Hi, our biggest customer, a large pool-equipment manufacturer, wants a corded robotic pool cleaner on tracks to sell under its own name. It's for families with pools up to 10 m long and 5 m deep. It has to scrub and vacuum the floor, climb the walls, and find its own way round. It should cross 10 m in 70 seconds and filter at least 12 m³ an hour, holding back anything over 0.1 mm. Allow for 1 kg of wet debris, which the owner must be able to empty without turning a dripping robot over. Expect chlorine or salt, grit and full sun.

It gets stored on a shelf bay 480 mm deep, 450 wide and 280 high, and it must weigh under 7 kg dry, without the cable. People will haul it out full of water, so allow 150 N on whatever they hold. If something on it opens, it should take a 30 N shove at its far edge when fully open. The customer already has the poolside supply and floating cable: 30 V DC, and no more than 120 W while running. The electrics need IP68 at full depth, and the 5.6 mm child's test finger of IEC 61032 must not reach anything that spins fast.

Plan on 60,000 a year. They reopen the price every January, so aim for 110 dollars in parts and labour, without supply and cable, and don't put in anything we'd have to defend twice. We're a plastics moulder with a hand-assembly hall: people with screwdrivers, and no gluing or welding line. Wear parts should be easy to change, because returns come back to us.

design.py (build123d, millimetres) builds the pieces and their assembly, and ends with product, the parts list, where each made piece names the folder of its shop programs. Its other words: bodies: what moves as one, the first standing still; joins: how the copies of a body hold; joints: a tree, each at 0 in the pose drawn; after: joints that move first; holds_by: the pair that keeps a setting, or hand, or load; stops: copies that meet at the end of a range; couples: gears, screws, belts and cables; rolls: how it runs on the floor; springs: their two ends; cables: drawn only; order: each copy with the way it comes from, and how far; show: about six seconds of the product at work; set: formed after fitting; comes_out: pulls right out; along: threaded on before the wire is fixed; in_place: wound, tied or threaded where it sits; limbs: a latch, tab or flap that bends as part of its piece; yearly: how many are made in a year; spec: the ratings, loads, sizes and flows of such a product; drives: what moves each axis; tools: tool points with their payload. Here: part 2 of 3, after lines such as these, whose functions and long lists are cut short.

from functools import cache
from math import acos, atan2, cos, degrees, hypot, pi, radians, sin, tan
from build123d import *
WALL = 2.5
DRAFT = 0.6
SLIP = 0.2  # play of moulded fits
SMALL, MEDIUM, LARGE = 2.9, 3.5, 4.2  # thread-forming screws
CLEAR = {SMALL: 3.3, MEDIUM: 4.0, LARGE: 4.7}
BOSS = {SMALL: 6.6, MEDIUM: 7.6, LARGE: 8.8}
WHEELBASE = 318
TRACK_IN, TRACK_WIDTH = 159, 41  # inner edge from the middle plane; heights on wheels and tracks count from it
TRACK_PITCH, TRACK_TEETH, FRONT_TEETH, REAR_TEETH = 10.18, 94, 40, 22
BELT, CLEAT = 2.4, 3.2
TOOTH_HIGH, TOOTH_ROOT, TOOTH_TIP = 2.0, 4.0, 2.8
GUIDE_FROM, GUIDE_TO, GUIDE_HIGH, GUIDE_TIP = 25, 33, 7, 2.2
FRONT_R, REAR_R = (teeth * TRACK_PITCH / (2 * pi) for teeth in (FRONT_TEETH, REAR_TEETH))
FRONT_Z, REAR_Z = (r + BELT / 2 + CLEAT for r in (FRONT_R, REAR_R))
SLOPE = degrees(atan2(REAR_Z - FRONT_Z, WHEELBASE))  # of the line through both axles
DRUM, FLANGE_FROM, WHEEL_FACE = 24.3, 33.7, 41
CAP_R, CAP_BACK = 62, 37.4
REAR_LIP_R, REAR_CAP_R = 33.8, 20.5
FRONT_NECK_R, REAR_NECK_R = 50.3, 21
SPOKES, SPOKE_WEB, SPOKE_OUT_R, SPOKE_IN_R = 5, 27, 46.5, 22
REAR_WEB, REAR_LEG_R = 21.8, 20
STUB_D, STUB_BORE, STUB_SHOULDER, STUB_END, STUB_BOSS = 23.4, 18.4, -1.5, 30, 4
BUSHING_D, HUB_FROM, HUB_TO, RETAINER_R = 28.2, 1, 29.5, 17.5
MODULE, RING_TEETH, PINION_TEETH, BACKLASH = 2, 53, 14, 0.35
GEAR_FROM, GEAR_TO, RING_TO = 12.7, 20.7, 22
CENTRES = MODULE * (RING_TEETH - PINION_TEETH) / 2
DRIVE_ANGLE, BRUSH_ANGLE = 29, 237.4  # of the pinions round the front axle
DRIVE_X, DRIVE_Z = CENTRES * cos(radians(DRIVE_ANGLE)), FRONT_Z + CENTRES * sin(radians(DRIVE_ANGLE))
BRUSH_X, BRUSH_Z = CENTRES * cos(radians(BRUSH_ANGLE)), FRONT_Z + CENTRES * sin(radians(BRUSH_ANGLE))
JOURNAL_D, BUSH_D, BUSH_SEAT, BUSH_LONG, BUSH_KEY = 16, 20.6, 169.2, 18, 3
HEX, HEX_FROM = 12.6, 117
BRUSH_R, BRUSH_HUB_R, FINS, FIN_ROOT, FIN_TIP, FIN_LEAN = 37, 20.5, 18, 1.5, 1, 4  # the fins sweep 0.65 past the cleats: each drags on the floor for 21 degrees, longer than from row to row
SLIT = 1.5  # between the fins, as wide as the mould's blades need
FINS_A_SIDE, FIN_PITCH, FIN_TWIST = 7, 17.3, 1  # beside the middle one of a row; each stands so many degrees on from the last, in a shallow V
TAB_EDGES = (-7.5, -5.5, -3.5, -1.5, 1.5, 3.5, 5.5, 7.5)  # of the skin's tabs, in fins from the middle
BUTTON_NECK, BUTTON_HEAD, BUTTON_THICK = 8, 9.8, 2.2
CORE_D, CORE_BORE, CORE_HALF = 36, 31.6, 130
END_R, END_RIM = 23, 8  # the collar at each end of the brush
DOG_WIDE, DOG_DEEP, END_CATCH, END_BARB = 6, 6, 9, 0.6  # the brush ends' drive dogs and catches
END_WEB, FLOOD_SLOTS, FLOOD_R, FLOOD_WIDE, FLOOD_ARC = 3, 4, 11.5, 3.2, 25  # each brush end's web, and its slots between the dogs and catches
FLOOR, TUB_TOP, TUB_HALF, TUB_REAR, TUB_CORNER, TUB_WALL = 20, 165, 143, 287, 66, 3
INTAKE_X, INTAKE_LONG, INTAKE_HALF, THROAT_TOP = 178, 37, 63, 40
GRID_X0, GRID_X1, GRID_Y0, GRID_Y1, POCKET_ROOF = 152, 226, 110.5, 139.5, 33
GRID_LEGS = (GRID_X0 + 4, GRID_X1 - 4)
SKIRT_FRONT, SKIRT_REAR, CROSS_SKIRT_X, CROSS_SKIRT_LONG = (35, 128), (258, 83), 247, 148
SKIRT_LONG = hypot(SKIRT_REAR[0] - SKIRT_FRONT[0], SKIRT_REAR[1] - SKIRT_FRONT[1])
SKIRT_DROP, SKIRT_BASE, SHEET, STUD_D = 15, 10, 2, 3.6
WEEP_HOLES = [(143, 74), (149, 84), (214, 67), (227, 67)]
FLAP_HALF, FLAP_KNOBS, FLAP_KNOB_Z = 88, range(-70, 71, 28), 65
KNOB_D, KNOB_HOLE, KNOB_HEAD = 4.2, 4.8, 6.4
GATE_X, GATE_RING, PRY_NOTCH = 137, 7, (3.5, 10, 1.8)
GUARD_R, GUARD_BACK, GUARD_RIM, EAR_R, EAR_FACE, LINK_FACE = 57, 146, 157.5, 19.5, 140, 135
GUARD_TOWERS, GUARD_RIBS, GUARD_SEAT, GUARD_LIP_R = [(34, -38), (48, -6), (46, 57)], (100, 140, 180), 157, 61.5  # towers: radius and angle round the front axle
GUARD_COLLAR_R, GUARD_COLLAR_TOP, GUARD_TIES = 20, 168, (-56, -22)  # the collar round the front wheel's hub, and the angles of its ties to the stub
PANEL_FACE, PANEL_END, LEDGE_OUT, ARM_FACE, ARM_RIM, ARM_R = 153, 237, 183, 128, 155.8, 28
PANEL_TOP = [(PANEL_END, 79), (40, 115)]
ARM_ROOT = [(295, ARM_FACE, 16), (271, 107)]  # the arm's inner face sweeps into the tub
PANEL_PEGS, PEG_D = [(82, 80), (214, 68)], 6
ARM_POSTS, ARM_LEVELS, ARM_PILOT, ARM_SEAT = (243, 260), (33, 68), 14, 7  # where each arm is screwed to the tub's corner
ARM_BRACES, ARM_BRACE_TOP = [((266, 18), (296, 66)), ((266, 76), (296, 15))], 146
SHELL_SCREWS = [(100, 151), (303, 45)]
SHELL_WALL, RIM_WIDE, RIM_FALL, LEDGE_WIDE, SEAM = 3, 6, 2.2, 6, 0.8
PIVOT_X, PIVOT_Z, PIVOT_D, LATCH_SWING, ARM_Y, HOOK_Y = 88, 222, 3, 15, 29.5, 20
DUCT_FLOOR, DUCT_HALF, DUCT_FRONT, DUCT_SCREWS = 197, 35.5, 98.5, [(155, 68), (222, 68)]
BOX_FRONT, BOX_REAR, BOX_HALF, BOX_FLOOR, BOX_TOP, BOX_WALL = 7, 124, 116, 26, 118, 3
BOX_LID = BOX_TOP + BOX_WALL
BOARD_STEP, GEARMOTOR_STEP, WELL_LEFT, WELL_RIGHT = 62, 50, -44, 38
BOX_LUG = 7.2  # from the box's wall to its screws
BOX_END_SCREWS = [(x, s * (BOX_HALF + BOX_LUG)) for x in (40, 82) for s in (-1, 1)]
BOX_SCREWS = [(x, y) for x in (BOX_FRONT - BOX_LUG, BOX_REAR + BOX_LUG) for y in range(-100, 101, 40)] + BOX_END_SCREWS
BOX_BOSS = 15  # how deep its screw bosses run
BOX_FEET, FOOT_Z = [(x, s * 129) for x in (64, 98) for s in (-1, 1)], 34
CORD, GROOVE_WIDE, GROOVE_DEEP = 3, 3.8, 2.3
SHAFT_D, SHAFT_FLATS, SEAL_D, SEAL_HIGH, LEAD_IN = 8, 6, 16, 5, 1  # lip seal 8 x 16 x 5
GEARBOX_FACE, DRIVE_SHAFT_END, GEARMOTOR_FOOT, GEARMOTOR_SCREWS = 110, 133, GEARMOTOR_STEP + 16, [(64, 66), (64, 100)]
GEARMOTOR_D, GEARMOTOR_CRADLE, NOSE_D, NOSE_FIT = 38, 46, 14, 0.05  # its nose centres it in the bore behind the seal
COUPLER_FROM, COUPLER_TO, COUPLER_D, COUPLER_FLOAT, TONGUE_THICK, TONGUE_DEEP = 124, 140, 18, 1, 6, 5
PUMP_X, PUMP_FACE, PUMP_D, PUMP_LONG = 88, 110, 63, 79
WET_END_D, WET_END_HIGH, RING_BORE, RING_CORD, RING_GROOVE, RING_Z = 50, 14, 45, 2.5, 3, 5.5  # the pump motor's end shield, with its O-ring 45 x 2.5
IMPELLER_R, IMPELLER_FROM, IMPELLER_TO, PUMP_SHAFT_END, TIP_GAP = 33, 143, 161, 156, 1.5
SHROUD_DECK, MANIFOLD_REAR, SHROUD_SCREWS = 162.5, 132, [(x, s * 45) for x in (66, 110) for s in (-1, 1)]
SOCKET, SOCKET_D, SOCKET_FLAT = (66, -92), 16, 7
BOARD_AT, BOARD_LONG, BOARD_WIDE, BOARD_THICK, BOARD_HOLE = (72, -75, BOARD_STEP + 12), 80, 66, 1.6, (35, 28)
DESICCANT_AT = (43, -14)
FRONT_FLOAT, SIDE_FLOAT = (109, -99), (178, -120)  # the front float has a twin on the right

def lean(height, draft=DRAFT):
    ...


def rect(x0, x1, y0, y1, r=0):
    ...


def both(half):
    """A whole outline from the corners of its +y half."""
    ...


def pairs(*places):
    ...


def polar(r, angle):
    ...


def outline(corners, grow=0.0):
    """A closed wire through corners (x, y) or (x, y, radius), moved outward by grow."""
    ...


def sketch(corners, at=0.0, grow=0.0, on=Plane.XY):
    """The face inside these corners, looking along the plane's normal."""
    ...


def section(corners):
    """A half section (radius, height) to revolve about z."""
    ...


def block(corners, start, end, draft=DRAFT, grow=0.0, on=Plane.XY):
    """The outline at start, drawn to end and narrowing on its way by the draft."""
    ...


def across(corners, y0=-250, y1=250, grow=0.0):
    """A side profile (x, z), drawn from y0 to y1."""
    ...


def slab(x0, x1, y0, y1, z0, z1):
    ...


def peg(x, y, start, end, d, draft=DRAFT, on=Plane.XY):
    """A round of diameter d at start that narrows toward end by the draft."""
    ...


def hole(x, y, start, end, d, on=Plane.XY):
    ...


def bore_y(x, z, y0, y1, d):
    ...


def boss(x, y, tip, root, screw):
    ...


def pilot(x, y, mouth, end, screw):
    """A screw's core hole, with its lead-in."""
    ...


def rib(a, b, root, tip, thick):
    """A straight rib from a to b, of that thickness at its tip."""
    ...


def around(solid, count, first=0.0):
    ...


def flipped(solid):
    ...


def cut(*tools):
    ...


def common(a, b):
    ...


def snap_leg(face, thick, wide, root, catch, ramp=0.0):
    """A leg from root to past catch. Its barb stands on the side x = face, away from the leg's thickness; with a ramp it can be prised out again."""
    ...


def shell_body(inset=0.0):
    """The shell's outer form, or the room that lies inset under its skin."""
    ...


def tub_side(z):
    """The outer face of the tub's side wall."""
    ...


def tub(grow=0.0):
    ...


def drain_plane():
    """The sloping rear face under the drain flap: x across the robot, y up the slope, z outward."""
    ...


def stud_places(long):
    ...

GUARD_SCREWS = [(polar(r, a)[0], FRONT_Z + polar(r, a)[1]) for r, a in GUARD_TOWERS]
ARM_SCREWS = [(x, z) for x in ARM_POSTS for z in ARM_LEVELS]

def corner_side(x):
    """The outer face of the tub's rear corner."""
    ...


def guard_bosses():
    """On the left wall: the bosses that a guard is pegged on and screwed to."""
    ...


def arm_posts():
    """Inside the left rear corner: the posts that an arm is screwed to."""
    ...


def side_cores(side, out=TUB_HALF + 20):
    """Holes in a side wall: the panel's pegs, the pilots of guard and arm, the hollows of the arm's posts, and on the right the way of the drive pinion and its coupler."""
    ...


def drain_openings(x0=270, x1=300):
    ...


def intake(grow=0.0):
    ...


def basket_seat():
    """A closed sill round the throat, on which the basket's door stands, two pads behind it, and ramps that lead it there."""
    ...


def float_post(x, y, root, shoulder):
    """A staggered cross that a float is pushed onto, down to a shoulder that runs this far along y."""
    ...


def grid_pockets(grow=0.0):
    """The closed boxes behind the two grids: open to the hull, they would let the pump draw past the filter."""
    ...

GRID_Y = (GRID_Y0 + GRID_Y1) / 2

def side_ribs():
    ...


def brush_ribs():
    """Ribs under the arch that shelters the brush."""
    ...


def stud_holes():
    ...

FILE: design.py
def make_chassis():
    inner = FLOOR + TUB_WALL
    with BuildPart() as chassis:
        add(tub())
        add(common(slab(-60, 340, -190, 190, TUB_TOP - WALL, TUB_TOP), shell_body(SHELL_WALL + SLIP)))
        cut(tub(-TUB_WALL))
        # intake throat and grid pockets; seats of the motor unit, the basket, a float, the guards and the arms
        add([intake(WALL), *grid_pockets(WALL), *(boss(x, y, FOOT_Z, inner, MEDIUM) for x, y in BOX_FEET)])
        chamfer([e for e in chassis.edges() if abs(e.center().Z - THROAT_TOP) < 0.01 and e.bounding_box().size.Z < 0.01 and abs(e.center().Y) < INTAKE_HALF + WALL], 1)
        add([*basket_seat(), float_post(*SIDE_FLOAT, POCKET_ROOF + WALL, (-TUB_HALF + 1.2 - SIDE_FLOAT[1], 10))])
        add([side for left in guard_bosses() + arm_posts() for side in (left, flipped(left))])
        cut(intake(), *grid_pockets(), *(pilot(x, y, FOOT_Z, inner, MEDIUM) for x, y in BOX_FEET))
        cut(*stud_holes(), *(hole(x, y, FLOOR - 1, inner + 1, 4.5) for x, y in pairs(*WEEP_HOLES)), *drain_openings(),
            *(slab(x - 1.7, x + 1.7, s * (GRID_Y - 4.5), s * (GRID_Y + 4.5), POCKET_ROOF - 1, POCKET_ROOF + 4) for x in GRID_LEGS for s in (-1, 1)),
            *(hole(x, y, TUB_TOP - WALL - 1, TUB_TOP + 1, CLEAR[SMALL]) for x, y in pairs(*SHELL_SCREWS)), *side_cores(-1), *side_cores(1))
        # a notch for prising out each grid, and the ring round the gate
        long, wide, deep = PRY_NOTCH
        cut(*(slab(GRID_X1 - 1, GRID_X1 + long, s * GRID_Y - wide / 2, s * GRID_Y + wide / 2, FLOOR - 1, FLOOR + deep) for s in (-1, 1)),
            hole(GATE_X, 0, FLOOR - 1, FLOOR + 0.5, GATE_RING + 1).cut(hole(GATE_X, 0, FLOOR - 2, FLOOR + 1, GATE_RING - 1)))
        add(side_ribs() + brush_ribs())
    return chassis.part


def stud(shank, d=STUD_D, head=STUD_D + 1.4):
    """A pull-through stud standing on z = 0."""
    r = d / 2
    return Solid.revolve(section([(0, -0.5), (r, -0.5), (r, shank), (head / 2, shank), (head / 2, shank + 0.5), (r - 0.6, shank + 2.4), (0, shank + 2.4)]), 360, Axis.Z)


def skirt(long, tabs):
    with BuildPart() as strip:
        extrude(sketch(rect(-long / 2, long / 2, -SKIRT_BASE / 2, SKIRT_BASE / 2, 1), -SHEET), SHEET)
        step = long / tabs
        add([block(rect(-long / 2 + k * step + 0.5, -long / 2 + (k + 1) * step - 0.5, -SKIRT_BASE / 2 + 0.2, -SKIRT_BASE / 2 + 2), -SHEET, -SKIRT_DROP, 1) for k in range(tabs)])
        with Locations(*((x, 0) for x in stud_places(long))):
            add(stud(TUB_WALL + 0.05))
        cut(*(peg(x, 0, -SHEET, 0, 2, 5) for x in stud_places(long)))  # for the rod that pushes each stud home
    return strip.part


def make_side_skirt():
    return skirt(SKIRT_LONG, 9)


def make_cross_skirt():
    return skirt(CROSS_SKIRT_LONG, 6)


FLAP_KNOB_UP = (FLAP_KNOB_Z - FLOOR) / drain_plane().y_dir.Z - 0.22


def make_drain_flap():
    with BuildPart() as flap:
        extrude(sketch(rect(-FLAP_HALF, FLAP_HALF, 8, 54, 4)), SHEET)
        add(rib((-FLAP_HALF + 4, 9.5), (FLAP_HALF - 4, 9.5), SHEET, SHEET + 3, 2))
        with Locations(*(Location((y, FLAP_KNOB_UP, 0), (180, 0, 0)) for y in FLAP_KNOBS)):
            add(stud(TUB_WALL + 0.05, KNOB_D, KNOB_HEAD))
        cut(*(peg(y, FLAP_KNOB_UP, SHEET, 0, 2, 5) for y in FLAP_KNOBS))
    return flap.part


def make_floor_grid():
    half_x, half_y = (GRID_X1 - GRID_X0) / 2 - 0.3, (GRID_Y1 - GRID_Y0) / 2 - 0.3
    leg = (GRID_LEGS[1] - GRID_LEGS[0]) / 2
    with BuildPart() as grid:
        extrude(sketch(rect(-half_x, half_x, -half_y, half_y, 1)), SHEET)
        with BuildSketch():
            with GridLocations(7, 9, 9, 3):
                RectangleRounded(4, 6.5, 0.8)
        extrude(amount=SHEET, mode=Mode.SUBTRACT)
        # legs that snap through the pocket's roof, and feet that bear on it
        add(around(snap_leg(leg + 1.55, -1.8, 8, SHEET, POCKET_ROOF + WALL - FLOOR + 0.05), 2))
        add([rib((s * leg, t * 7), (s * leg, t * 12), SHEET, POCKET_ROOF - FLOOR, 1.4) for s in (-1, 1) for t in (-1, 1)])
    return grid.part


# Guards and side panels are drawn flat: x as on the robot, y its height, z the distance from its middle plane.
FLAT = Plane.XZ.location


def stub(x, y, base):
    """The hollow axle of a wheel, with the screw boss inside and the bushing's shoulder and keys."""
    shoulder, end = TRACK_IN + STUB_SHOULDER, TRACK_IN + STUB_END
    axle = peg(x, y, base, end, STUB_D + 2 * lean(shoulder - base))
    webs = [rib((x + u * 10.5, y + v * 10.5), (x + u * 17, y + v * 17), base, shoulder, 2) for u, v in ((1, 0), (0, 1), (-1, 0), (0, -1))]
    keys = [rib((x + u * 15, y), (x + u * 17, y), shoulder, shoulder + 1.8, 1.9) for u in (-1, 1)]
    axle = axle.fuse(*webs, *keys).cut(peg(x, y, end, base, STUB_BORE), slab(x - 15, x + 15, y - 2, y + 2, end - 2, end))
    return axle.fuse(boss(x, y, TRACK_IN + STUB_BOSS, base, LARGE)).cut(pilot(x, y, TRACK_IN + STUB_BOSS, base + 0.5, LARGE))


def on_tub(solid, gap=0.0):
    """What of a flat-drawn solid lies outside the tub."""
    return solid.cut(FLAT.inverse() * tub(gap))


def guard_cups(grow=0.0):
    """The disc, the brush's ear and the block behind it, each as an open cup."""
    link = [(BRUSH_X + END_R + 1.5, FLOOR + 0.5, 1), (16.5, FLOOR + 0.5, 2), (15.5, 42, 2), (BRUSH_X + END_R + 1.5, 46, 1)]
    ear = peg(BRUSH_X, BRUSH_Z, GUARD_RIM - grow, EAR_FACE - grow, 2 * (EAR_R + grow))
    disc = peg(0, FRONT_Z, GUARD_RIM - grow, GUARD_BACK - grow, 2 * (GUARD_R + grow))
    return [disc, ear.fillet(3 + grow, ear.edges().filter_by(GeomType.CIRCLE).sort_by(Axis.Z)[:1]), block(link, GUARD_BACK + 1 - grow, LINK_FACE - grow, DRAFT, grow)]


def guard_braces(pinions):
    """A collar round the wheel's hub, tied to the stub, and deep ribs from it to the towers and the pinions' seats: they keep the gears in mesh."""
    floor, r, top = GUARD_BACK + WALL, GUARD_COLLAR_R, GUARD_COLLAR_TOP
    collar = peg(0, 0, top, floor, 2 * (r + 1.4), -DRAFT).cut(peg(0, 0, top, floor, 2 * r))
    ties = [rib(polar(STUB_D / 2 - 1, a), polar(r + 0.7, a), floor, GUARD_RIM - 0.5, 1.5) for a in (*GUARD_TIES, *(a for a, _ in pinions))]
    ends = [(far - BOSS[MEDIUM] / 2 - 0.6, a, floor) for far, a in GUARD_TOWERS] + [(CENTRES - BUSH_D / 2 - 1, a, root) for a, root in pinions]
    return [Pos(0, FRONT_Z) * brace for brace in (collar, *ties, *(rib(polar(r + 0.7, a), polar(far, a), root, top, 1.5) for far, a, root in ends))]


def guard(driven):
    seats = [(BRUSH_X, BRUSH_Z, EAR_FACE + 1)] + [(DRIVE_X, DRIVE_Z, GUARD_BACK + 1)] * driven
    with BuildPart() as part:
        add(guard_cups())
        cut(*guard_cups(-WALL))
        add(stub(0, FRONT_Z, GUARD_BACK + WALL))
        # ribs from the stub to the rim, keyed seats of the pinions' bushes, towers over the tub's bosses, and a lip over the side panel's edge
        add([Pos(0, FRONT_Z) * rib(polar(STUB_D / 2 - 1, a), polar(GUARD_R - WALL / 2, a), GUARD_BACK + WALL, GUARD_RIM - 0.5, 1.5) for a in (*GUARD_RIBS, *(a for _, a in GUARD_TOWERS))])
        add([peg(x, y, BUSH_SEAT, base, BUSH_D + 2 * WALL, -DRAFT) for x, y, base in seats])
        cut(*(peg(x, y, BUSH_SEAT, base + WALL - 1, BUSH_D) for x, y, base in seats), *(hole(x, y, base - 2, base + WALL, JOURNAL_D + 0.8) for x, y, base in seats))
        cut(*(slab(x, x + BUSH_D, y - BUSH_KEY / 2, y + BUSH_KEY / 2, BUSH_SEAT - BUSH_KEY, BUSH_SEAT + 1) for x, y, _ in seats))
        tower = BOSS[MEDIUM] + 4.2
        add([peg(x, y, GUARD_SEAT + WALL, GUARD_BACK + 1, tower, -DRAFT) for x, y in GUARD_SCREWS] + [on_tub(hole(x, y, TUB_HALF - 1, GUARD_BACK, tower)) for x, y in GUARD_SCREWS])
        cut(*(peg(x, y, GUARD_SEAT, TUB_HALF - 1, BOSS[MEDIUM] + SLIP, -DRAFT) for x, y in GUARD_SCREWS), *(peg(x, y, tub_side(y) + 1, TUB_HALF - 1, BOSS[MEDIUM] + 0.3, -25) for x, y in GUARD_SCREWS))
        cut(*(hole(x, y, GUARD_SEAT - 1, GUARD_SEAT + 4, CLEAR[MEDIUM]) for x, y in GUARD_SCREWS))
        add(guard_lip())
        add(guard_braces([(BRUSH_ANGLE, EAR_FACE + WALL)] + [(DRIVE_ANGLE, GUARD_BACK + WALL)] * driven))
    return part.part


def guard_lip(grow=0.0):
    """It lies over the side panel's edge; grown, it takes in the room above it."""
    root, tip, seat = GUARD_R - WALL / 2, GUARD_LIP_R + grow, PANEL_FACE + 0.05 + grow
    lip = [(root, seat), (tip, seat), (tip, GUARD_RIM if grow else PANEL_FACE + 2), (GUARD_R - 0.2, GUARD_RIM), (root, GUARD_RIM)]
    return Location((0, FRONT_Z, 0), (0, 0, -30 - grow)) * Solid.revolve(section(lip), 60 + 2 * grow, Axis.Z)


def make_left_guard():
    return guard(False)


def make_right_guard():
    return mirror(guard(True), Plane.XY)


def arm_outline():
    end, top = WHEELBASE + ARM_R, REAR_Z + ARM_R
    return [(PANEL_END - WALL, FLOOR), (287, FLOOR, 40), (310, REAR_Z - ARM_R, 26), (end, REAR_Z - ARM_R, ARM_R - 2), (end, top - 3, ARM_R - 3), (PANEL_END - WALL, PANEL_TOP[0][1])]


def arm_cup(grow=0.0):
    """The hollow arm that carries the rear wheel."""
    root = ARM_ROOT[-1][1]
    plan = across([(200, 170), (370, 170), (370, ARM_FACE), *ARM_ROOT, (200, root)], 0, 100, grow)
    cup = common(block(arm_outline(), PANEL_FACE, root - 5, 1, grow), plan)
    rounded = [e for e in cup.edges() if e.center().Z < ARM_FACE + 4 and e.center().X > ARM_ROOT[-1][0] + 2 and e.length < ARM_R * pi / 2]
    return cup.fillet(7 + grow, rounded)


LEDGE = [(PANEL_FACE - 1, FLOOR), (168, 19, 40), (LEDGE_OUT, 14.5), (LEDGE_OUT, 16.8), (168, 21.4, 42), (PANEL_FACE - 1, FLOOR + 2.45)]
LEDGE_X = (60, 285)
PANEL_LINE = [(65, 23), (99, 63, 34), (PANEL_END - 1, 39)]


def arm_seat(x):
    """Where the head of an arm's screw bears."""
    return round(corner_side(x)) + ARM_SEAT


def side_panel():
    back = PANEL_FACE - WALL
    with BuildPart() as panel:
        extrude(sketch([(40, FLOOR), (PANEL_END, FLOOR), *PANEL_TOP], back), WALL)
        add(on_tub(rib((52, FLOOR + 1.3), (PANEL_END - 2, FLOOR + 1.3), back, TUB_HALF - 1, 2.2), 0.1))
        cut(hole(0, FRONT_Z, 130, 160, 2 * GUARD_R + 2))
        # the raised line that runs back into the arm
        add(block([*PANEL_LINE, *((p[0] + (2.4 if k == 0 else 1.1 * (k == 1)), p[1] - 2 * (k > 0), *(r - 2 for r in p[2:])) for k, p in list(enumerate(PANEL_LINE))[::-1])], PANEL_FACE, PANEL_FACE + 2.5, 0))
        webs = [common(rib((PANEL_END - 1, z0), (302, z1), ARM_ROOT[-1][1], PANEL_FACE, 1.6), arm_cup(-WALL / 2)) for z0, z1 in ((41, 38), (60, 47))]
        add(on_tub(arm_cup().cut(arm_cup(-WALL)).fuse(*webs), 0.3))
        add(block(arm_outline(), PANEL_FACE, ARM_RIM, 0).cut(block(arm_outline(), PANEL_FACE, ARM_RIM, 0, -WALL)))
        add(stub(WHEELBASE, REAR_Z, ARM_FACE + WALL))
        add(block([(p[1], p[0], *p[2:]) for p in LEDGE], *LEDGE_X, 0, on=Plane.YZ))
        seats = [peg(x, z, arm_seat(x), ARM_ROOT[-1][1], BOSS[MEDIUM] + 0.4, -DRAFT) for x, z in ARM_SCREWS]
        seats += [rib((x, FLOOR), (x, PANEL_TOP[0][1]), ARM_ROOT[-1][1], arm_seat(x) - 0.5, 2) for x in ARM_POSTS]
        seats += [rib((PANEL_END - 1, z), (ARM_POSTS[1], z), ARM_ROOT[-1][1], arm_seat(ARM_POSTS[1]) - 0.5, 1.8) for z in ARM_LEVELS]
        seats += [rib(a, b, ARM_ROOT[-1][1], ARM_BRACE_TOP, 1.4) for a, b in ARM_BRACES]
        seats += [Pos(WHEELBASE, REAR_Z) * web for web in around(rib((STUB_D / 2 - 0.7, 0), (2 * ARM_R, 0), ARM_FACE, ARM_BRACE_TOP, 1.4), 4, 45)]
        add([on_tub(common(seat, arm_cup(-WALL / 2))) for seat in seats])
        add([on_tub(peg(x, y, TUB_HALF - 1, back, PEG_D + 3, -DRAFT)) for x, y in PANEL_PEGS] + [peg(x, y, TUB_HALF - 3, back, PEG_D - 0.1, -DRAFT) for x, y in PANEL_PEGS])
        cut(*(peg(x, z, arm_seat(x), ARM_ROOT[-1][1], CLEAR[MEDIUM]) for x, z in ARM_SCREWS), *(peg(x, y, TUB_HALF - 4, back, PEG_D - 2.4) for x, y in PANEL_PEGS))
    return panel.part


def make_left_panel():
    return side_panel()


def make_right_panel():
    return mirror(side_panel(), Plane.XY)


# ================================================================ tracks, wheels and brush
SPAN = hypot(WHEELBASE, FRONT_Z - REAR_Z)


def track_path(grow, span):
    """The track's pitch line from its foremost point, with the front axle at the origin and the rear axle on x."""
    a, r1, r2 = 90 + SLOPE, FRONT_R + grow, REAR_R + grow
    front, rear = (lambda angle: Vector(*polar(r1, angle))), (lambda angle: Vector(*polar(r2, angle)) + Vector(span, 0))
    return [Edge.make_three_point_arc(front(180), front(220), front(-a)), Edge.make_line(front(-a), rear(-a)), Edge.make_three_point_arc(rear(-a), rear(0), rear(a)),
            Edge.make_line(rear(a), front(a)), Edge.make_three_point_arc(front(a), front(140), front(180))]


def track_places(count, span):
    """Even steps along the pitch line, each with x along the track and y inward."""
    edges, places = track_path(0, span), []
    for k in range(count):
        s = k * sum(e.length for e in edges) / count
        for edge in edges:
            if s <= edge.length:
                places.append(Plane(edge @ (s / edge.length), x_dir=edge % (s / edge.length), z_dir=(0, 0, 1)).location)
                break
            s -= edge.length
    return places


def tooth(root, tip, high, sunk=0.6):
    return [(-root / 2, BELT / 2 - sunk), (root / 2, BELT / 2 - sunk), (tip / 2, BELT / 2 + high), (-tip / 2, BELT / 2 + high)]


def make_track(stretch=0.0):
    """As it lies on the wheels, or as it is moulded: shorter by this share, and thicker by as much."""
    out, span, half = -BELT / 2, SPAN - stretch * TRACK_PITCH * TRACK_TEETH / 2, BELT * (1 + stretch) / 2
    with BuildPart() as track:
        extrude(Face(Wire(track_path(half, span)), [Wire(track_path(-half, span))]), TRACK_WIDTH, dir=(0, 0, 1))
        teeth = block(tooth(TOOTH_ROOT, TOOTH_TIP, TOOTH_HIGH), 0, GUIDE_FROM, 0).fuse(block(tooth(TOOTH_ROOT + 0.4, GUIDE_TIP, GUIDE_HIGH), GUIDE_FROM, GUIDE_TO, 0))
        with Locations(*track_places(TRACK_TEETH, span)):
            add(teeth)
        ridge = block([(-2.6, out + 0.7), (2.6, out + 0.7), (0.9, out - CLEAT), (-0.9, out - CLEAT)], 0, TRACK_WIDTH, 0)
        ends = block([(out + 1, 0), (out - 1.6, 0), (out - CLEAT - 0.4, 1.5), (out - CLEAT - 0.4, TRACK_WIDTH - 1.5), (out - 1.6, TRACK_WIDTH), (out + 1, TRACK_WIDTH)], -7, 7, 0, on=Plane.YZ)
        wide = block([(-5.6, out + 0.7), (5.6, out + 0.7), (0.9, out - CLEAT), (-0.9, out - CLEAT)], 0, TRACK_WIDTH, 0)
        horns = [common(wide, across([(-6, z), (6, z), (0, z + 6 * way)], -9, 9)) for z, way in ((0, 1), (TRACK_WIDTH, -1))]
        with Locations(*track_places(TRACK_TEETH // 2, span)):
            add(common(ridge.fuse(*horns), ends))
    return track.part


def grooves(r, count):
    """The drum's grooves for the track's low teeth."""
    groove = [(r + 1, -2.8), (r + 1, 2.8), (r - TOOTH_HIGH - 0.35, 1.7), (r - TOOTH_HIGH - 0.35, -1.7)]
    return around(block(groove, DRUM + 0.5, -0.5, -DRAFT), count)

def gear_outline(teeth, root, tip, play):
    """An involute outline with a tooth on +x, thinner by play at the pitch circle."""
    pitch = MODULE * teeth / 2
    base = pitch * cos(radians(20))
    roll = lambda r: degrees(tan(acos(min(base / r, 1))) - acos(min(base / r, 1)))
    half = lambda r: 90 / teeth - degrees(play / 2 / pitch) + roll(pitch) - roll(r)
    start, edges = max(root, base), []
    for k in range(teeth):
        at = lambda r, s, k=k: polar(r, 360 * k / teeth + s * half(r))
        flank = lambda s: [Edge.make_three_point_arc(at(start, s), at((start + tip) / 2, s), at(tip, s))] + ([Edge.make_line(at(root, s), at(start, s))] if start > root else [])
        edges += [*flank(-1), Edge.make_line(at(tip, -1), at(tip, 1)), *flank(1), Edge.make_line(at(root, 1), at(root, -1, k + 1))]
    face = Face(Wire(edges))
    return face if face.normal_at().Z > 0 else -face


def hub_bore(z):
    return (BUSHING_D + 0.35) / 2 - lean(z - STUB_SHOULDER)


def hub(web):
    """A wheel's hub, which runs on its bushing."""
    out = hub_bore(HUB_FROM) + WALL
    return section([(hub_bore(HUB_FROM) + 0.5, HUB_FROM), (out - 0.3, HUB_FROM), (out, web), (out - 0.2, HUB_TO), (hub_bore(HUB_TO), HUB_TO), (hub_bore(HUB_FROM + 0.5), HUB_FROM + 0.5)])


def make_front_wheel():
    r, neck, root = FRONT_R - BELT / 2, FRONT_NECK_R, MODULE * (RING_TEETH / 2 + 1.2)
    web, top = SPOKE_WEB, SPOKE_WEB + 2.2
    with BuildPart() as wheel:
        revolve(section([(r - 3.9, 0), (r - lean(DRUM), 0), (r, DRUM), (neck + 2.6, DRUM), (neck + 2.6, FLANGE_FROM), (CAP_R - 0.5, FLANGE_FROM + 0.4), (CAP_R - 0.5, CAP_BACK - 0.8),
                         (CAP_R - 1.3, CAP_BACK), (neck + 0.2, CAP_BACK), (neck, top), (15, top), (15, web), (neck, web), (neck + 0.1, RING_TO), (neck + 0.1, GEAR_FROM + 0.6),
                         (root + 1.9, GEAR_FROM + 0.6), (root + 2.1, RING_TO + 0.4), (r - 4.2, RING_TO + 0.4)]), Axis.Z)
        cut(*grooves(r, FRONT_TEETH))
        # ring gear
        extrude(gear_outline(RING_TEETH, MODULE * (RING_TEETH / 2 - 0.65), root, -BACKLASH).moved(Pos(0, 0, GEAR_FROM)), RING_TO - GEAR_FROM, mode=Mode.SUBTRACT)
        # hub and spokes
        revolve(hub(web), Axis.Z)
        with BuildSketch(Plane.XY.offset(web)):
            Circle(SPOKE_OUT_R)
            Circle(SPOKE_IN_R, mode=Mode.SUBTRACT)
            with PolarLocations(35, SPOKES, 180 / SPOKES + 18):
                Rectangle(40, 15, mode=Mode.SUBTRACT)
        extrude(amount=top - web, mode=Mode.SUBTRACT)
        add([r for y in (-6.3, 6.3) for r in around(rib((19.5, y), (neck + 0.5, y), top, top + 5.5, 1.6), SPOKES, 180 / SPOKES + 18)])
    return wheel.part


def make_front_cap():
    face = WHEEL_FACE - 0.9
    with BuildPart() as cap:
        revolve(section([(0, CAP_BACK), (CAP_R, CAP_BACK), (CAP_R - 0.1, WHEEL_FACE, 1), (CAP_R - 4, WHEEL_FACE, 2), (CAP_R - 6, face, 2), (2.4, face), (1.6, face - 0.6), (0, face - 0.6)]), Axis.Z)
        # two snap legs and two pilots
        add(around(snap_leg(SPOKE_OUT_R - 0.12, -1.8, 7, CAP_BACK, SPOKE_WEB - 0.05, 0.1), 2))
        add([rib((FRONT_NECK_R - 1.3, -3), (FRONT_NECK_R - 1.3, 3), CAP_BACK, CAP_BACK - 3, 2).rotate(Axis.Z, a) for a in (90, 252)])
    return cap.part


def make_rear_wheel():
    r, neck, web = REAR_R - BELT / 2, REAR_NECK_R, REAR_WEB
    lip = WHEEL_FACE - WALL
    with BuildPart() as wheel:
        revolve(section([(r - 4, 0), (r - lean(DRUM), 0), (r, DRUM), (neck + 2.6, DRUM), (neck + 2.6, FLANGE_FROM - 0.2), (r - 1.5, FLANGE_FROM + 0.1), (r - 1.5, FLANGE_FROM + 2.2),
                         (neck + 2.6, FLANGE_FROM + 2.5), (neck + 2.6, lip - 0.3), (REAR_LIP_R, lip), (REAR_LIP_R, WHEEL_FACE, 0.8), (REAR_LIP_R - 3, WHEEL_FACE), (REAR_LIP_R - 4, WHEEL_FACE - 0.5),
                         (neck, WHEEL_FACE - 0.5), (neck - 0.2, DRUM), (15, DRUM), (15, web), (r - 4.3, web)]), Axis.Z)
        revolve(hub(web + 1), Axis.Z)
        cut(*grooves(r, REAR_TEETH))
        cut(*around(slab(REAR_LEG_R - 2.9, REAR_LEG_R, -3.5, 3.5, web - 1, DRUM + 1), 2))  # the cap's catches
    return wheel.part


def make_rear_cap():
    back, face = WHEEL_FACE - 2.9, WHEEL_FACE - 0.5
    with BuildPart() as cap:
        revolve(section([(0, back), (REAR_CAP_R, back), (REAR_CAP_R, face, 0.6), (8.5, face), (8.2, face - 0.4), (7.8, face - 0.4), (7.5, face), (0, face)]), Axis.Z)
        # two snap legs and two feet
        add(around(snap_leg(REAR_LEG_R + 0.1, -1.8, 6, back, REAR_WEB - 0.05, 0.5), 2))
        add(around(rib((REAR_LEG_R - 0.7, -3), (REAR_LEG_R - 0.7, 3), back, DRUM, 1.4), 2, 90))
    return cap.part


def make_wheel_bushing():
    """Notched to the stub, and of a plastic that doesn't swell in water."""
    a, b = STUB_SHOULDER, STUB_END - 0.1
    bore, out = (STUB_D + 0.3) / 2, BUSHING_D / 2
    with BuildPart() as bushing:
        revolve(section([(bore + 0.5, a), (17.5, a), (17.5, a + 2), (out - lean(2), a + 2), (out - lean(b - a), b - 0.5), (out - lean(b - a) - 0.5, b), (bore - lean(b - a), b), (bore, a + 0.5)]), Axis.Z)
        cut(*around(slab(14.7, 19, -1.15, 1.15, a - 1, a + 3), 2))
    return bushing.part


def make_retainer():
    """Its two teeth sit in the stub's end, so that the wheel can't turn its screw."""
    well, floor = STUB_BORE / 2 - 0.15, STUB_BOSS
    with BuildPart() as retainer:
        revolve(section([(CLEAR[LARGE] / 2, floor), (well - 1, floor), (well - lean(STUB_END - floor), floor + 0.7), (well, STUB_END), (RETAINER_R, STUB_END), (RETAINER_R, STUB_END + WALL),
                         (well - 2, STUB_END + WALL), (well - 2.3, floor + WALL), (CLEAR[LARGE] / 2, floor + WALL)]), Axis.Z)
        add(around(slab(well - 1, well + 2.1, -1.8, 1.8, STUB_END - 1.8, STUB_END + 1), 2))
    return retainer.part


def hexagon(flats):
    return [polar(flats / 2 / cos(pi / 6), 60 * k) for k in range(6)]


def shaft_socket(mouth, floor):
    """The drafted seat of a motor shaft's end with two flats."""
    half = SHAFT_FLATS / 2 + 0.03
    return common(peg(0, 0, floor, mouth, SHAFT_D + 0.06, -DRAFT), block(rect(-9, 9, -half, half), floor, mouth, -DRAFT))


GEAR_BACK, GEAR_FACE = TRACK_IN + GEAR_FROM, TRACK_IN + GEAR_TO
TONGUE_END = COUPLER_TO - TONGUE_DEEP


def pinion(end, floor, face=GEAR_FACE):
    """A pinion on its hollow journal, z from the robot's middle plane."""
    pitch, wide = MODULE * PINION_TEETH / 2, GEAR_TO - GEAR_FROM
    with BuildPart() as gear:
        extrude(gear_outline(PINION_TEETH, pitch - 1.25 * MODULE, pitch + MODULE, BACKLASH / 2).moved(Pos(0, 0, face - wide)), wide)
        add([peg(0, 0, GEAR_BACK, GEAR_BACK + 1, JOURNAL_D + 5, -20), peg(0, 0, GEAR_BACK, end, JOURNAL_D)])
        cut(peg(0, 0, face + 1, GEAR_BACK + WALL, 16.4))
        cut(peg(0, 0, face + 1, floor, 10))
    return gear.part


DRIVE_GEAR_FACE = TRACK_IN + RING_TO - 0.4


def make_drive_pinion():
    """Its bush bears the teeth's load and the wheel keeps it in; only torque reaches it, by a tongue in the coupler."""
    shoulder, half = COUPLER_TO + SLIP, TONGUE_THICK / 2
    with BuildPart() as gear:
        add(pinion(shoulder, shoulder + WALL, DRIVE_GEAR_FACE))
        blade = across([(-half, shoulder), (half, shoulder), (half, TONGUE_END + 0.6), (half - 0.6, TONGUE_END), (0.6 - half, TONGUE_END), (-half, TONGUE_END + 0.6)], -9, 9)
        add(common(blade, peg(0, 0, GEAR_BACK, TONGUE_END, JOURNAL_D)))
        cut(block(rect(-1, 1, -4, 4, 0.9), shoulder + WALL, TONGUE_END + 2))
    return gear.part


def make_drive_coupler():
    """The sliding disc of an Oldham coupling: one slot on the shaft's flats, and one across it for the pinion's tongue."""
    r, long, floor = COUPLER_D / 2, SHAFT_D / 2 + COUPLER_FLOAT, DRIVE_SHAFT_END + SLIP / 2
    seat, slot, end = SHAFT_FLATS / 2 + 0.01, TONGUE_THICK / 2 + 0.05, r - lean(COUPLER_TO - COUPLER_FROM)
    with BuildPart() as coupler:
        revolve(section([(0, COUPLER_FROM), (r - 0.5, COUPLER_FROM), (r, COUPLER_FROM + 0.5), (r, COUPLER_FROM + 2), (end, COUPLER_TO - 0.5), (end - 0.5, COUPLER_TO), (0, COUPLER_TO)]), Axis.Z)
        cut(block(rect(-long, long, -seat, seat, 1), floor, COUPLER_FROM - 1, -DRAFT), block(rect(-long, long, -seat, seat, 1), COUPLER_FROM + 0.6, COUPLER_FROM, -40))
        cut(across([(-slot, TONGUE_END - SLIP / 2), (slot, TONGUE_END - SLIP / 2), (slot, COUPLER_TO + 1), (-slot, COUPLER_TO + 1)], -r - 1, r + 1))
        cut(*around(block(rect(5.3, 6.9, -2.4, 2.4, 0.7), COUPLER_TO, TONGUE_END - 0.5), 2), *around(block(rect(5.3, 6.9, -2.4, 2.4, 0.7), COUPLER_FROM, floor - 1), 2, 90))
    return coupler.part


def make_brush_pinion():
    with BuildPart() as gear:
        add(pinion(CORE_HALF + 2.3, HEX_FROM + WALL))
        add(block(hexagon(HEX), CORE_HALF + 2.3, HEX_FROM))
        cut(peg(0, 0, GEAR_FACE + 1, HEX_FROM + WALL, 10), hole(0, 0, HEX_FROM - 1, HEX_FROM + 4, CLEAR[MEDIUM]))
    return gear.part


def make_pinion_bush():
    """Keyed in the guard, and kept there by its pinion."""
    a, b, top, key = BUSH_SEAT - BUSH_LONG, BUSH_SEAT, BUSH_SEAT + 2, (BUSH_KEY - SLIP) / 2
    bore, out = (lambda z: JOURNAL_D / 2 + 0.15 - lean(GEAR_BACK - z)), (lambda z: BUSH_D / 2 - 0.15 - lean(b - z))
    with BuildPart() as bush:
        revolve(section([(bore(a), a), (out(a) - 0.5, a), (out(a + 0.8), a + 0.8), (out(b), b), (12.5, b), (12.5, top), (bore(top) + 0.5, top), (bore(top - 0.5), top - 0.5)]), Axis.Z)
        add(block(rect(BUSH_D / 2 - 1, 12.2, -key, key), b, b - 2 * key))
    return bush.part


def core_bores():
    return [peg(0, 0, s * (CORE_HALF + 30), 0, CORE_BORE + 2 * lean(30)) for s in (-1, 1)]


def core_slots():
    return [slab(-20, 20, -DOG_WIDE / 2, DOG_WIDE / 2, s * (CORE_HALF - DOG_DEEP), s * (CORE_HALF + 30)) for s in (-1, 1)]


TABS = [(a * FIN_PITCH, b * FIN_PITCH) for a, b in zip(TAB_EDGES, TAB_EDGES[1:])]
BUTTONS = [(a + b) / 2 for a, b in TABS]


def make_brush_core():
    """A tube with a row of buttons for the skin's tabs, slots for the ends' dogs and windows for their barbs."""
    window, neck, head, top = CORE_HALF - END_CATCH + SLIP, BUTTON_NECK / 2, BUTTON_HEAD / 2, BRUSH_HUB_R + 0.05
    button = across(both([(CORE_D / 2 - 1, neck), (top, neck), (top, head), (top + 0.6, head), (top + 1.8, neck - 0.6)]), -BUTTON_THICK / 2, BUTTON_THICK / 2)
    with BuildPart() as core:
        Cylinder(CORE_D / 2, 2 * CORE_HALF)
        with Locations(*((0, 0, z) for z in BUTTONS)):
            add(button)
        cut(*core_bores())
        cut(*core_slots())
        cut(*(slab(-3, 3, -20, 20, s * window, s * (window - 4)) for s in (-1, 1)))
    return core.part


def barb_windows():
    """Openings in a brush end's flange, through which the mould reaches the barbs."""
    return around(block(rect(-2.6, 2.6, CORE_BORE / 2 - 0.6, CORE_BORE / 2 + 1.8), CORE_HALF - END_CATCH, CORE_HALF + 3, -DRAFT), 2)


def make_brush_end():
    end, seat, r, web = CORE_HALF, HEX_FROM, (CORE_BORE - SLIP) / 2, CORE_HALF + 2 - END_WEB
    catch, tip, dog = end - END_CATCH, CORE_BORE / 2 + END_BARB, (DOG_WIDE - SLIP) / 2
    with BuildPart() as plug:
        revolve(section([(0, end + 2), (END_R - 2, end + 2), (END_R - 1.8, end + END_RIM), (END_R - 0.1, end + END_RIM, 0.6), (END_R, end), (r, end),
                         (r - lean(14), end - 14), (r - 0.8, end - 15), (r - 2.2, end - 15), (r - 2.4, web),
                         (9.6, web), (9.3, seat - WALL), (BOSS[MEDIUM] / 2 + 0.2, seat - WALL), (BOSS[MEDIUM] / 2, seat - 14), (0, seat - 14)]), Axis.Z)
        add(around(block(rect(r - 1, CORE_D / 2 - 0.4, -dog, dog), end, end - DOG_DEEP + SLIP), 2))
        add(around(block([(r - 0.7, catch), (tip, catch), (tip, catch - 0.6), (r - 0.7, catch - 4.5)], -2.4, 2.4, 0, on=Plane.YZ), 2))
        cut(block(hexagon(HEX + SLIP), end + 2.3, seat), pilot(0, 0, seat, seat - 12, MEDIUM), *barb_windows())
        # slots through which the core floods and drains: air shut in it would upset the trim
        with BuildSketch(Plane.XY.offset(web)):
            with PolarLocations(0, FLOOD_SLOTS, 180 / FLOOD_SLOTS):
                SlotArc(Edge.make_circle(FLOOD_R, start_angle=-FLOOD_ARC / 2, end_angle=FLOOD_ARC / 2), FLOOD_WIDE)
        extrude(amount=END_WEB, mode=Mode.SUBTRACT)
    return plug.part


def fin(column):
    """One fin of a row; its tip leans toward the nearer end of the brush."""
    half, root = (FIN_PITCH - SLIT) / 2, BRUSH_HUB_R - 0.5
    back, ahead = (FIN_LEAN if column > 0 else -FIN_LEAN), (-FIN_LEAN if column < 0 else FIN_LEAN)
    side = across([(root, -half), (BRUSH_HUB_R, -half), (BRUSH_R, back - half), (BRUSH_R, ahead + half), (BRUSH_HUB_R, half), (root, half)], -2, 2)
    blade = block([(root, -FIN_ROOT / 2), (BRUSH_R, -FIN_TIP / 2), (BRUSH_R, FIN_TIP / 2), (root, FIN_ROOT / 2)], -20, 20, 0)
    return Location((0, 0, column * FIN_PITCH), (0, 0, (abs(column) - FINS_A_SIDE / 2) * FIN_TWIST)) * common(side, blade)


def skin_seam():
    """The skin's two edges, whose tabs lie in turn across the row of buttons."""
    pitch, inner, outer = 360 / FINS, CORE_D / 2 - 1, BRUSH_HUB_R + 1
    ends = [slab(inner, outer, -SLIT / 2, SLIT / 2, a - SLIT / 2, b + SLIT / 2).rotate(Axis.Z, pitch if k % 2 else -pitch) for k, (a, b) in enumerate(TABS)]
    sides = [Solid.revolve(section(rect(inner, outer, a - SLIT / 2, a + SLIT / 2)), 2 * pitch, Axis.Z).rotate(Axis.Z, -pitch) for a, _ in TABS[1:]]
    return ends + sides


def make_brush_skin():
    """One soft skin, wrapped round the core and buttoned to it, which comes off with the roller in place."""
    wide, long = BUTTON_THICK / 2 + 0.05, BUTTON_NECK / 2 + 0.1
    with BuildPart() as skin:
        Cylinder(BRUSH_HUB_R, (2 * FINS_A_SIDE + 1) * FIN_PITCH)
        Hole(CORE_D / 2)
        cut(*skin_seam(), *(slab(0, BRUSH_R, -wide, wide, z - long, z + long) for z in BUTTONS))
        add([each for column in range(-FINS_A_SIDE, FINS_A_SIDE + 1) for each in around(fin(column), FINS, 180 / FINS)])
    return skin.part


# ================================================================ motor unit
BOX_PLAN = rect(BOX_FRONT, BOX_REAR, -BOX_HALF, BOX_HALF, 10)
BOX_RIM = 4.6  # how far the flange stands out
DRIVE_SEAL_Y = BOX_HALF + 1
BOARD_SCREWS = [(BOARD_AT[0] + u * BOARD_HOLE[0], BOARD_AT[1] + v * BOARD_HOLE[1]) for u in (-1, 1) for v in (-1, 1)]


def box_body(grow=0.0):
    """The motor box, cut back in front to clear the brush, with a well for the pump motor."""
    side = [(-12, 95), (23.5, 60, 8), (25, BOX_FLOOR - 9), (140, BOX_FLOOR - 9), (140, 140), (-12, 140)]
    floor = [(-140, BOARD_STEP), (WELL_LEFT, BOARD_STEP, 1), (WELL_LEFT + 0.7, BOX_FLOOR, 5), (WELL_RIGHT - 0.5, BOX_FLOOR, 5), (WELL_RIGHT, GEARMOTOR_STEP, 1), (140, GEARMOTOR_STEP),
             (140, 150), (-140, 150)]
    body = common(block(BOX_PLAN, BOX_TOP + (2 if grow < 0 else 0), BOX_FLOOR - 5, DRAFT, grow), across(side, grow=grow))
    return common(body, block(floor, -50, 200, 0, grow, Plane.YZ))


def box_flange(z, high):
    """The outline that the box and its cover share, with a lug for each screw."""
    plate = block(BOX_PLAN, z, z + high, 0, BOX_RIM)
    return plate.fuse(*(block(rect(x - 4.4, x + 4.4, y - 4.4, y + 4.4, 4), z, z + high, 0) for x, y in BOX_SCREWS),
                      *(slab(x, (BOX_FRONT + BOX_REAR) / 2, y - 4.4, y + 4.4, z, z + high) for x, y in BOX_SCREWS if (x, y) not in BOX_END_SCREWS),
                      *(slab(x - 4.4, x + 4.4, y, y / 2, z, z + high) for x, y in BOX_END_SCREWS))


def gasket_line(grow=0.0):
    return outline(BOX_PLAN, 0.7 + grow)


def box_feet():
    """Four gusseted legs under the box's ends."""
    feet, top = [], BOARD_STEP + 8
    for x, y in BOX_FEET:
        s = 1 if y > 0 else -1
        root, tip = s * (BOX_HALF - 2), y + s * 6
        channel = block(rect(x - 8, x + 8, FOOT_Z, top, 1), -root, -tip, on=Plane.XZ).cut(block(rect(x - 5.5, x + 5.5, FOOT_Z + 3, top + 3), -tip, -root, on=Plane.XZ))
        channel = channel.cut(block([(root + 3 * s, top + 1), (tip + s, top + 1), (tip + s, FOOT_Z + 7)], x - 9, x + 9, 0, on=Plane.YZ))
        leg = channel.fuse(rib((x - 8.2, root), (x + 8.2, root), (GEARMOTOR_STEP if y > 0 else BOARD_STEP) + 1, FOOT_Z, 2.6))
        feet.append(leg.cut(hole(x, y, FOOT_Z - 1, FOOT_Z + 5, CLEAR[MEDIUM]), slab(x - 2, x + 2, y, y + s * 8, FOOT_Z - 1, FOOT_Z + 5)))
    return feet


def drive_seal_seat():
    """One core forms the bore for the gearmotor's nose and the seal's seat with its lead-in, so that they run true."""
    nose, seat, mouth = (NOSE_D + NOSE_FIT) / 2, SEAL_D / 2, DRIVE_SEAL_Y + SEAL_HIGH
    bore = [(0, BOX_HALF - 6), (nose, BOX_HALF - 6), (nose, DRIVE_SEAL_Y), (seat, DRIVE_SEAL_Y), (seat, mouth - 0.5), (seat + 0.4, mouth + 0.5), (seat + 0.4, BOX_HALF + 30), (0, BOX_HALF + 30)]
    return axis_y(DRIVE_X, 0, DRIVE_Z, 1) * Solid.revolve(section(bore), 360, Axis.Z)


def make_motor_box():
    floor, left, right = (z + BOX_WALL for z in (BOX_FLOOR, BOARD_STEP, GEARMOTOR_STEP))
    with BuildPart() as box:
        add(box_body())
        add(box_flange(BOX_TOP - 3, 3))
        add(block(BOX_PLAN, BOX_TOP - 3, BOX_TOP - 4.4, 0, 3.4))
        sides, foot = [spot for spot in BOX_SCREWS if spot not in BOX_END_SCREWS], BOX_TOP - BOX_BOSS
        add([boss(x, y, foot, BOX_TOP - 3, MEDIUM) for x, y in sides] + [rib((x, y), (min(max(x, BOX_FRONT + 2), BOX_REAR - 2), y), BOX_TOP - 3, foot + 1, 2) for x, y in sides])
        for x, y in BOX_END_SCREWS:
            s = -1 if y > 0 else 1
            add([block(rect(x - 3.4, x + 3.4, foot, BOX_TOP - 2.5), s * (BOX_HALF + 3), s * (BOX_HALF + BOX_LUG + 3.4), on=Plane.XZ),
                 block(rect(x - 3.4, x + 3.4, foot, BOX_TOP - 2.5), s * (BOX_HALF + 3), s * (BOX_HALF - 2), -DRAFT, on=Plane.XZ)])
        add([*box_feet(), peg(DRIVE_X, DRIVE_Z, -(DRIVE_SEAL_Y + SEAL_HIGH + 0.5), -(BOX_HALF - 2), SEAL_D + 5.5, -DRAFT, Plane.XZ)])
        cut(box_body(-BOX_WALL))
        extrude(Face(gasket_line(GROOVE_WIDE / 2), [gasket_line(-GROOVE_WIDE / 2)]).moved(Pos(0, 0, BOX_TOP)), GROOVE_DEEP, dir=(0, 0, -1), mode=Mode.SUBTRACT)
        add([boss(x, y, GEARMOTOR_FOOT, right, MEDIUM) for x, y in GEARMOTOR_SCREWS] + [boss(x, y, BOARD_AT[2], left, SMALL) for x, y in BOARD_SCREWS])
        cradle = common(rib((DRIVE_X - 12, GEARMOTOR_CRADLE), (DRIVE_X + 12, GEARMOTOR_CRADLE), right - 1, DRIVE_Z - 14, 2), box_body(-BOX_WALL / 2))
        add(cradle.cut(bore_y(DRIVE_X, DRIVE_Z, 0, GEARBOX_FACE, GEARMOTOR_D + 0.1)))
        x, y = DESICCANT_AT
        add(block(rect(x - 12, x + 12, y - 20, y + 20, 3), floor, floor + 12).cut(block(rect(x - 10.2, x + 10.2, y - 18.2, y + 18.2, 1.5), floor + 12, floor)))
        cut(*(pilot(x, y, GEARMOTOR_FOOT, right, MEDIUM) for x, y in GEARMOTOR_SCREWS), *(pilot(x, y, BOARD_AT[2], left, SMALL) for x, y in BOARD_SCREWS))
        cut(*(pilot(x, y, BOX_TOP, BOX_TOP - BOX_BOSS - 1, MEDIUM) for x, y in BOX_SCREWS), drive_seal_seat())
    return box.part


POST_HOLE, POST_CORE = 20, 27  # how deep the shroud's posts are cored from above, and from below for the pump motor's screws
PUMP_SEAL_Z = PUMP_FACE + WET_END_HIGH - SEAL_HIGH - 0.5


def wet_end_bore():
    """The pump motor's seat, with a lead-in for its O-ring."""
    r = WET_END_D / 2 + SLIP
    bore = [(0, PUMP_FACE - 1), (r + 0.7, PUMP_FACE - 1), (r + 0.7, PUMP_FACE), (r + lean(9), PUMP_FACE + 2), (r, BOX_LID), (r, BOX_LID + 1), (0, BOX_LID + 1)]
    return Pos(PUMP_X, 0) * Solid.revolve(section(bore), 360, Axis.Z)


def socket_shank(start, end, play=0.0):
    """The socket's thread, with the flat that keeps it from turning."""
    return common(hole(0, 0, start, end, SOCKET_D + play), slab(-SOCKET_D, SOCKET_FLAT + play / 2, -SOCKET_D, SOCKET_D, start, end))


def make_box_cover():
    with BuildPart() as cover:
        add(box_flange(BOX_TOP, BOX_WALL))
        add(block(BOX_PLAN, BOX_TOP, BOX_TOP - 5, 2, -BOX_WALL - 0.3).cut(block(BOX_PLAN, BOX_TOP - 6, BOX_TOP, 2, -BOX_WALL - 2.3)))
        # stiffening ribs against the water's pressure; they leave room for a spanner socket on the nut
        add([rib((BOX_FRONT + 4, y), (BOX_REAR - 4, y), BOX_TOP, BOX_TOP - 8, 1.8) for y in (-72, -54, 54, 80)])
        add([rib((BOX_FRONT - 2, y), (BOX_REAR + 2, y), BOX_LID, BOX_LID + 14, 1.8) for y in (-54, 54)] + [rib((36, -54), (36, 54), BOX_LID, BOX_LID + 10, 1.8)])
        add([boss(x, y, SHROUD_DECK, BOX_LID, MEDIUM) for x, y in SHROUD_SCREWS] + [boss(x, y, PUMP_FACE, BOX_TOP, MEDIUM) for x, y in SHROUD_SCREWS])
        post = float_post(*FRONT_FLOAT, BOX_LID, (-14, 20))
        add([post, flipped(post), peg(PUMP_X, 0, PUMP_FACE, BOX_TOP, WET_END_D + 7, -DRAFT)])
        cut(wet_end_bore(), *(pilot(x, y, PUMP_FACE, PUMP_FACE + POST_CORE, MEDIUM) for x, y in SHROUD_SCREWS))
        cut(*(pilot(x, y, SHROUD_DECK, SHROUD_DECK - POST_HOLE, MEDIUM) for x, y in SHROUD_SCREWS))
        cut(Pos(*SOCKET) * socket_shank(BOX_TOP - 1, BOX_LID + 1, SLIP), *(hole(x, y, BOX_TOP - 1, BOX_LID + 1, CLEAR[MEDIUM]) for x, y in BOX_SCREWS))
    return cover.part


def make_box_gasket():
    with BuildPart() as gasket:
        line = gasket_line()
        with BuildSketch(Plane(line @ 0, z_dir=line % 0)):
            Circle(CORD / 2)
        sweep(path=line)
    return gasket.part


def make_pump_ring():
    with BuildPart() as gasket:
        Torus((RING_BORE + RING_CORD) / 2, RING_CORD / 2)
    return gasket.part


def make_shaft_seal():
    bore, out = SHAFT_D / 2, (SEAL_D + 0.25) / 2  # rubber-covered outside
    with BuildPart() as seal:
        revolve(section([(bore + 0.4, 0), (out - 0.4, 0), (out, 0.5), (out, SEAL_HIGH), (out - 1.2, SEAL_HIGH), (out - 1.2, 1.3), (bore + 1.4, 1.3), (bore + 1.2, SEAL_HIGH - 0.5),
                         (bore + 0.3, SEAL_HIGH - 0.5), (bore - 0.1, SEAL_HIGH - 1.5), (bore + 0.4, 1.5)]), Axis.Z)
    return seal.part


def make_gearmotor():
    """Motor, gearbox and foot bracket; z runs along the shaft from the gearbox's face, and y points down."""
    drop = DRIVE_Z - GEARMOTOR_FOOT
    far, back = GEARMOTOR_SCREWS[0][0] - DRIVE_X + 7, GEARMOTOR_SCREWS[0][1] - GEARBOX_FACE - 7
    r, nose, tip = GEARMOTOR_D / 2, NOSE_D / 2, DRIVE_SEAL_Y - GEARBOX_FACE - 0.4
    with BuildPart() as motor:
        revolve(section([(0, -104), (7, -104), (7, -101), (r, -101, 3), (r, -38), (21, -38), (21, 0), (nose, 0), (nose, tip - 0.6), (nose - 0.4, tip), (0, tip)]), Axis.Z)
        extrude(sketch([(0, -14), (14, -14), (far, drop - 8), (far, drop), (0, drop)], -2), 2)
        add(slab(14, far, drop - 2, drop, back, 0))
        add([slab(x - 1.4, x + 1.4, -0.4, 0.4, -106, -100) for x in (-13, 13)])
        cut(hole(0, 0, -12, tip + 1, SHAFT_D + 0.1), *(bore_y(x - DRIVE_X, y - GEARBOX_FACE, drop - 3, drop + 1, CLEAR[MEDIUM]) for x, y in GEARMOTOR_SCREWS))
    return motor.part


def motor_shaft(start, flats, end):
    """Its end is tapered and its flats run out on a slope, so that a seal's lip passes over them."""
    r, half = SHAFT_D / 2, SHAFT_FLATS / 2
    with BuildPart() as shaft:
        revolve(section([(0, start), (r, start), (r, end - LEAD_IN), (r - 0.5, end), (0, end)]), Axis.Z)
        cut(*around(block([(half, end + 1), (half, flats), (r, flats - 1.7 * LEAD_IN), (r + 1, flats - 1.7 * LEAD_IN), (r + 1, end + 1)], -r, r, 0, on=Plane.YZ), 2))
    return shaft.part


def make_gearmotor_shaft():
    return motor_shaft(-11.9, COUPLER_FROM - GEARBOX_FACE, DRIVE_SHAFT_END - GEARBOX_FACE)


def make_pump_motor():
    """Its end shield passes through the box's cover into the pump's inflow, which takes its heat, and holds the shaft's seal."""
    r, wet, seat, groove = PUMP_D / 2, WET_END_D / 2, PUMP_SEAL_Z - PUMP_FACE, RING_BORE / 2 + 0.75
    ears, low, high = [(x - PUMP_X, y) for x, y in SHROUD_SCREWS], RING_Z - RING_GROOVE / 2, RING_Z + RING_GROOVE / 2
    with BuildPart() as motor:
        revolve(section([(0, -PUMP_LONG), (10, -PUMP_LONG), (10, 3 - PUMP_LONG), (r, 3 - PUMP_LONG, 3), (r, 0), (wet, 0), (wet, low), (groove, low), (groove, high), (wet, high),
                         (wet, WET_END_HIGH - LEAD_IN), (wet - LEAD_IN, WET_END_HIGH), (SEAL_D / 2 + 0.4, WET_END_HIGH), (SEAL_D / 2, WET_END_HIGH - LEAD_IN),
                         (SEAL_D / 2, seat), (0, seat)]), Axis.Z)
        with BuildSketch(Plane.XY.offset(-3)):
            for x, y in ears[:2]:
                SlotCenterPoint((0, 0), (x, y), 11)
            with Locations(*ears):
                Circle(CLEAR[MEDIUM] / 2, mode=Mode.SUBTRACT)
        extrude(amount=3)
        add([slab(x - 1.4, x + 1.4, -r - 4, -r + 2, 12 - PUMP_LONG, 12.8 - PUMP_LONG) for x in (-5, 5)])
        cut(hole(0, 0, -15, seat + 1, SHAFT_D + 0.1))
    return motor.part


def make_pump_shaft():
    end = PUMP_SHAFT_END - PUMP_FACE
    with BuildPart() as shaft:
        add(motor_shaft(-14.9, IMPELLER_FROM - PUMP_FACE - 0.5, end))
        cut(hole(0, 0, end - 9, end, 3))
    return shaft.part


BLADES, BLADE_SWEEP, BLADE_THICK, HUB_R = 3, 96, 2.2, 10


def blade(thick=BLADE_THICK, inner=HUB_R - 1, outer=IMPELLER_R, shift=0.0):
    """A left-handed helical blade, from radial sections: turning anticlockwise, seen from above, it drives the water up."""
    rise = IMPELLER_TO - IMPELLER_FROM - BLADE_THICK - 2
    rows = []
    for k in range(7):
        z = 1 + rise * k / 6 + shift
        rows.append(Wire.make_polygon([(*polar(r, -BLADE_SWEEP * k / 6), h) for r, h in ((inner, z), (outer, z), (outer, z + thick), (inner, z + thick))]))
    return Solid.make_loft(rows)


def under_blades():
    return around(blade(30, HUB_R - 0.7, IMPELLER_R + 2, BLADE_THICK / 2 - 30), BLADES)


def make_impeller():
    seat, top = PUMP_SHAFT_END - IMPELLER_FROM, IMPELLER_TO - IMPELLER_FROM
    with BuildPart() as impeller:
        add(peg(0, 0, 0, top, 2 * HUB_R + 0.4, 1.5))
        add([common(peg(0, 0, 0, top, 2 * HUB_R + 0.5, -1.5), room) for room in under_blades()])  # under the blades the hub tapers the other way
        add(around(blade(), BLADES))
        revolve(section([(6.1, -1), (7.9, -1), (7.7, seat), (6.3, seat)]), Axis.Z, mode=Mode.SUBTRACT)
        cut(shaft_socket(-1, seat), hole(0, 0, seat - 1, top, 3.4), peg(0, 0, top, seat + WALL, 15))
    return impeller.part


SHROUD_R, INLET_VANES, GUARD_PITCH = IMPELLER_R + TIP_GAP, 36, 6  # all ways to the blades are under 5 wide: the 5.6 mm child's finger of IEC 61032 stays out
MANIFOLD_TOP, TRAY_FRONT = DUCT_FLOOR - 0.3, PIVOT_X - 14.5
MANIFOLD_FOOT = rect(PUMP_X - SHROUD_R - 4, MANIFOLD_REAR, -SHROUD_R - 3, SHROUD_R + 3, 8)


def shroud_flange(z):
    plate = block(MANIFOLD_FOOT, z, z + WALL, 0, 1)
    return plate.fuse(*(block(rect(x - 5, x + 5, -y - 5, y + 5, 4.5), z, z + WALL, 0) for x, y in SHROUD_SCREWS if y > 0)).cut(
        *(hole(x, y, z - 1, z + 5, CLEAR[MEDIUM]) for x, y in SHROUD_SCREWS))


def make_shroud():
    r, foot, top = SHROUD_R, IMPELLER_FROM - 2, SHROUD_DECK + WALL
    with BuildPart() as shroud:
        add(shroud_flange(SHROUD_DECK))
        add(peg(PUMP_X, 0, SHROUD_DECK, foot, 2 * (r + WALL + 0.4)))
        cut(peg(PUMP_X, 0, foot, top + 1, 2 * r + 0.3), peg(PUMP_X, 0, foot, foot + 2.5, 2 * r + 2.8, 30))
        # guide vanes round the inlet, which also keep fingers out
        add([Pos(PUMP_X, 0) * vane for vane in around(rib((r + 0.7, 0), (r + 3.3, 0), SHROUD_DECK, BOX_LID + 1, 1.3), INLET_VANES, 180 / INLET_VANES)])
    return shroud.part


def hood(grow=0.0):
    foot, top = SHROUD_DECK + WALL, MANIFOLD_TOP
    side = [(30, foot - 5), (150, foot - 5), (150, top + 9), (DUCT_FRONT + 1, top + 9), (DUCT_FRONT + 0.4, top - 7, 4), (30, foot + 1)]
    return common(block(MANIFOLD_FOOT, foot + (grow if grow < 0 else 0), top - (grow if grow < 0 else 0), 1, grow), across(side, grow=grow))
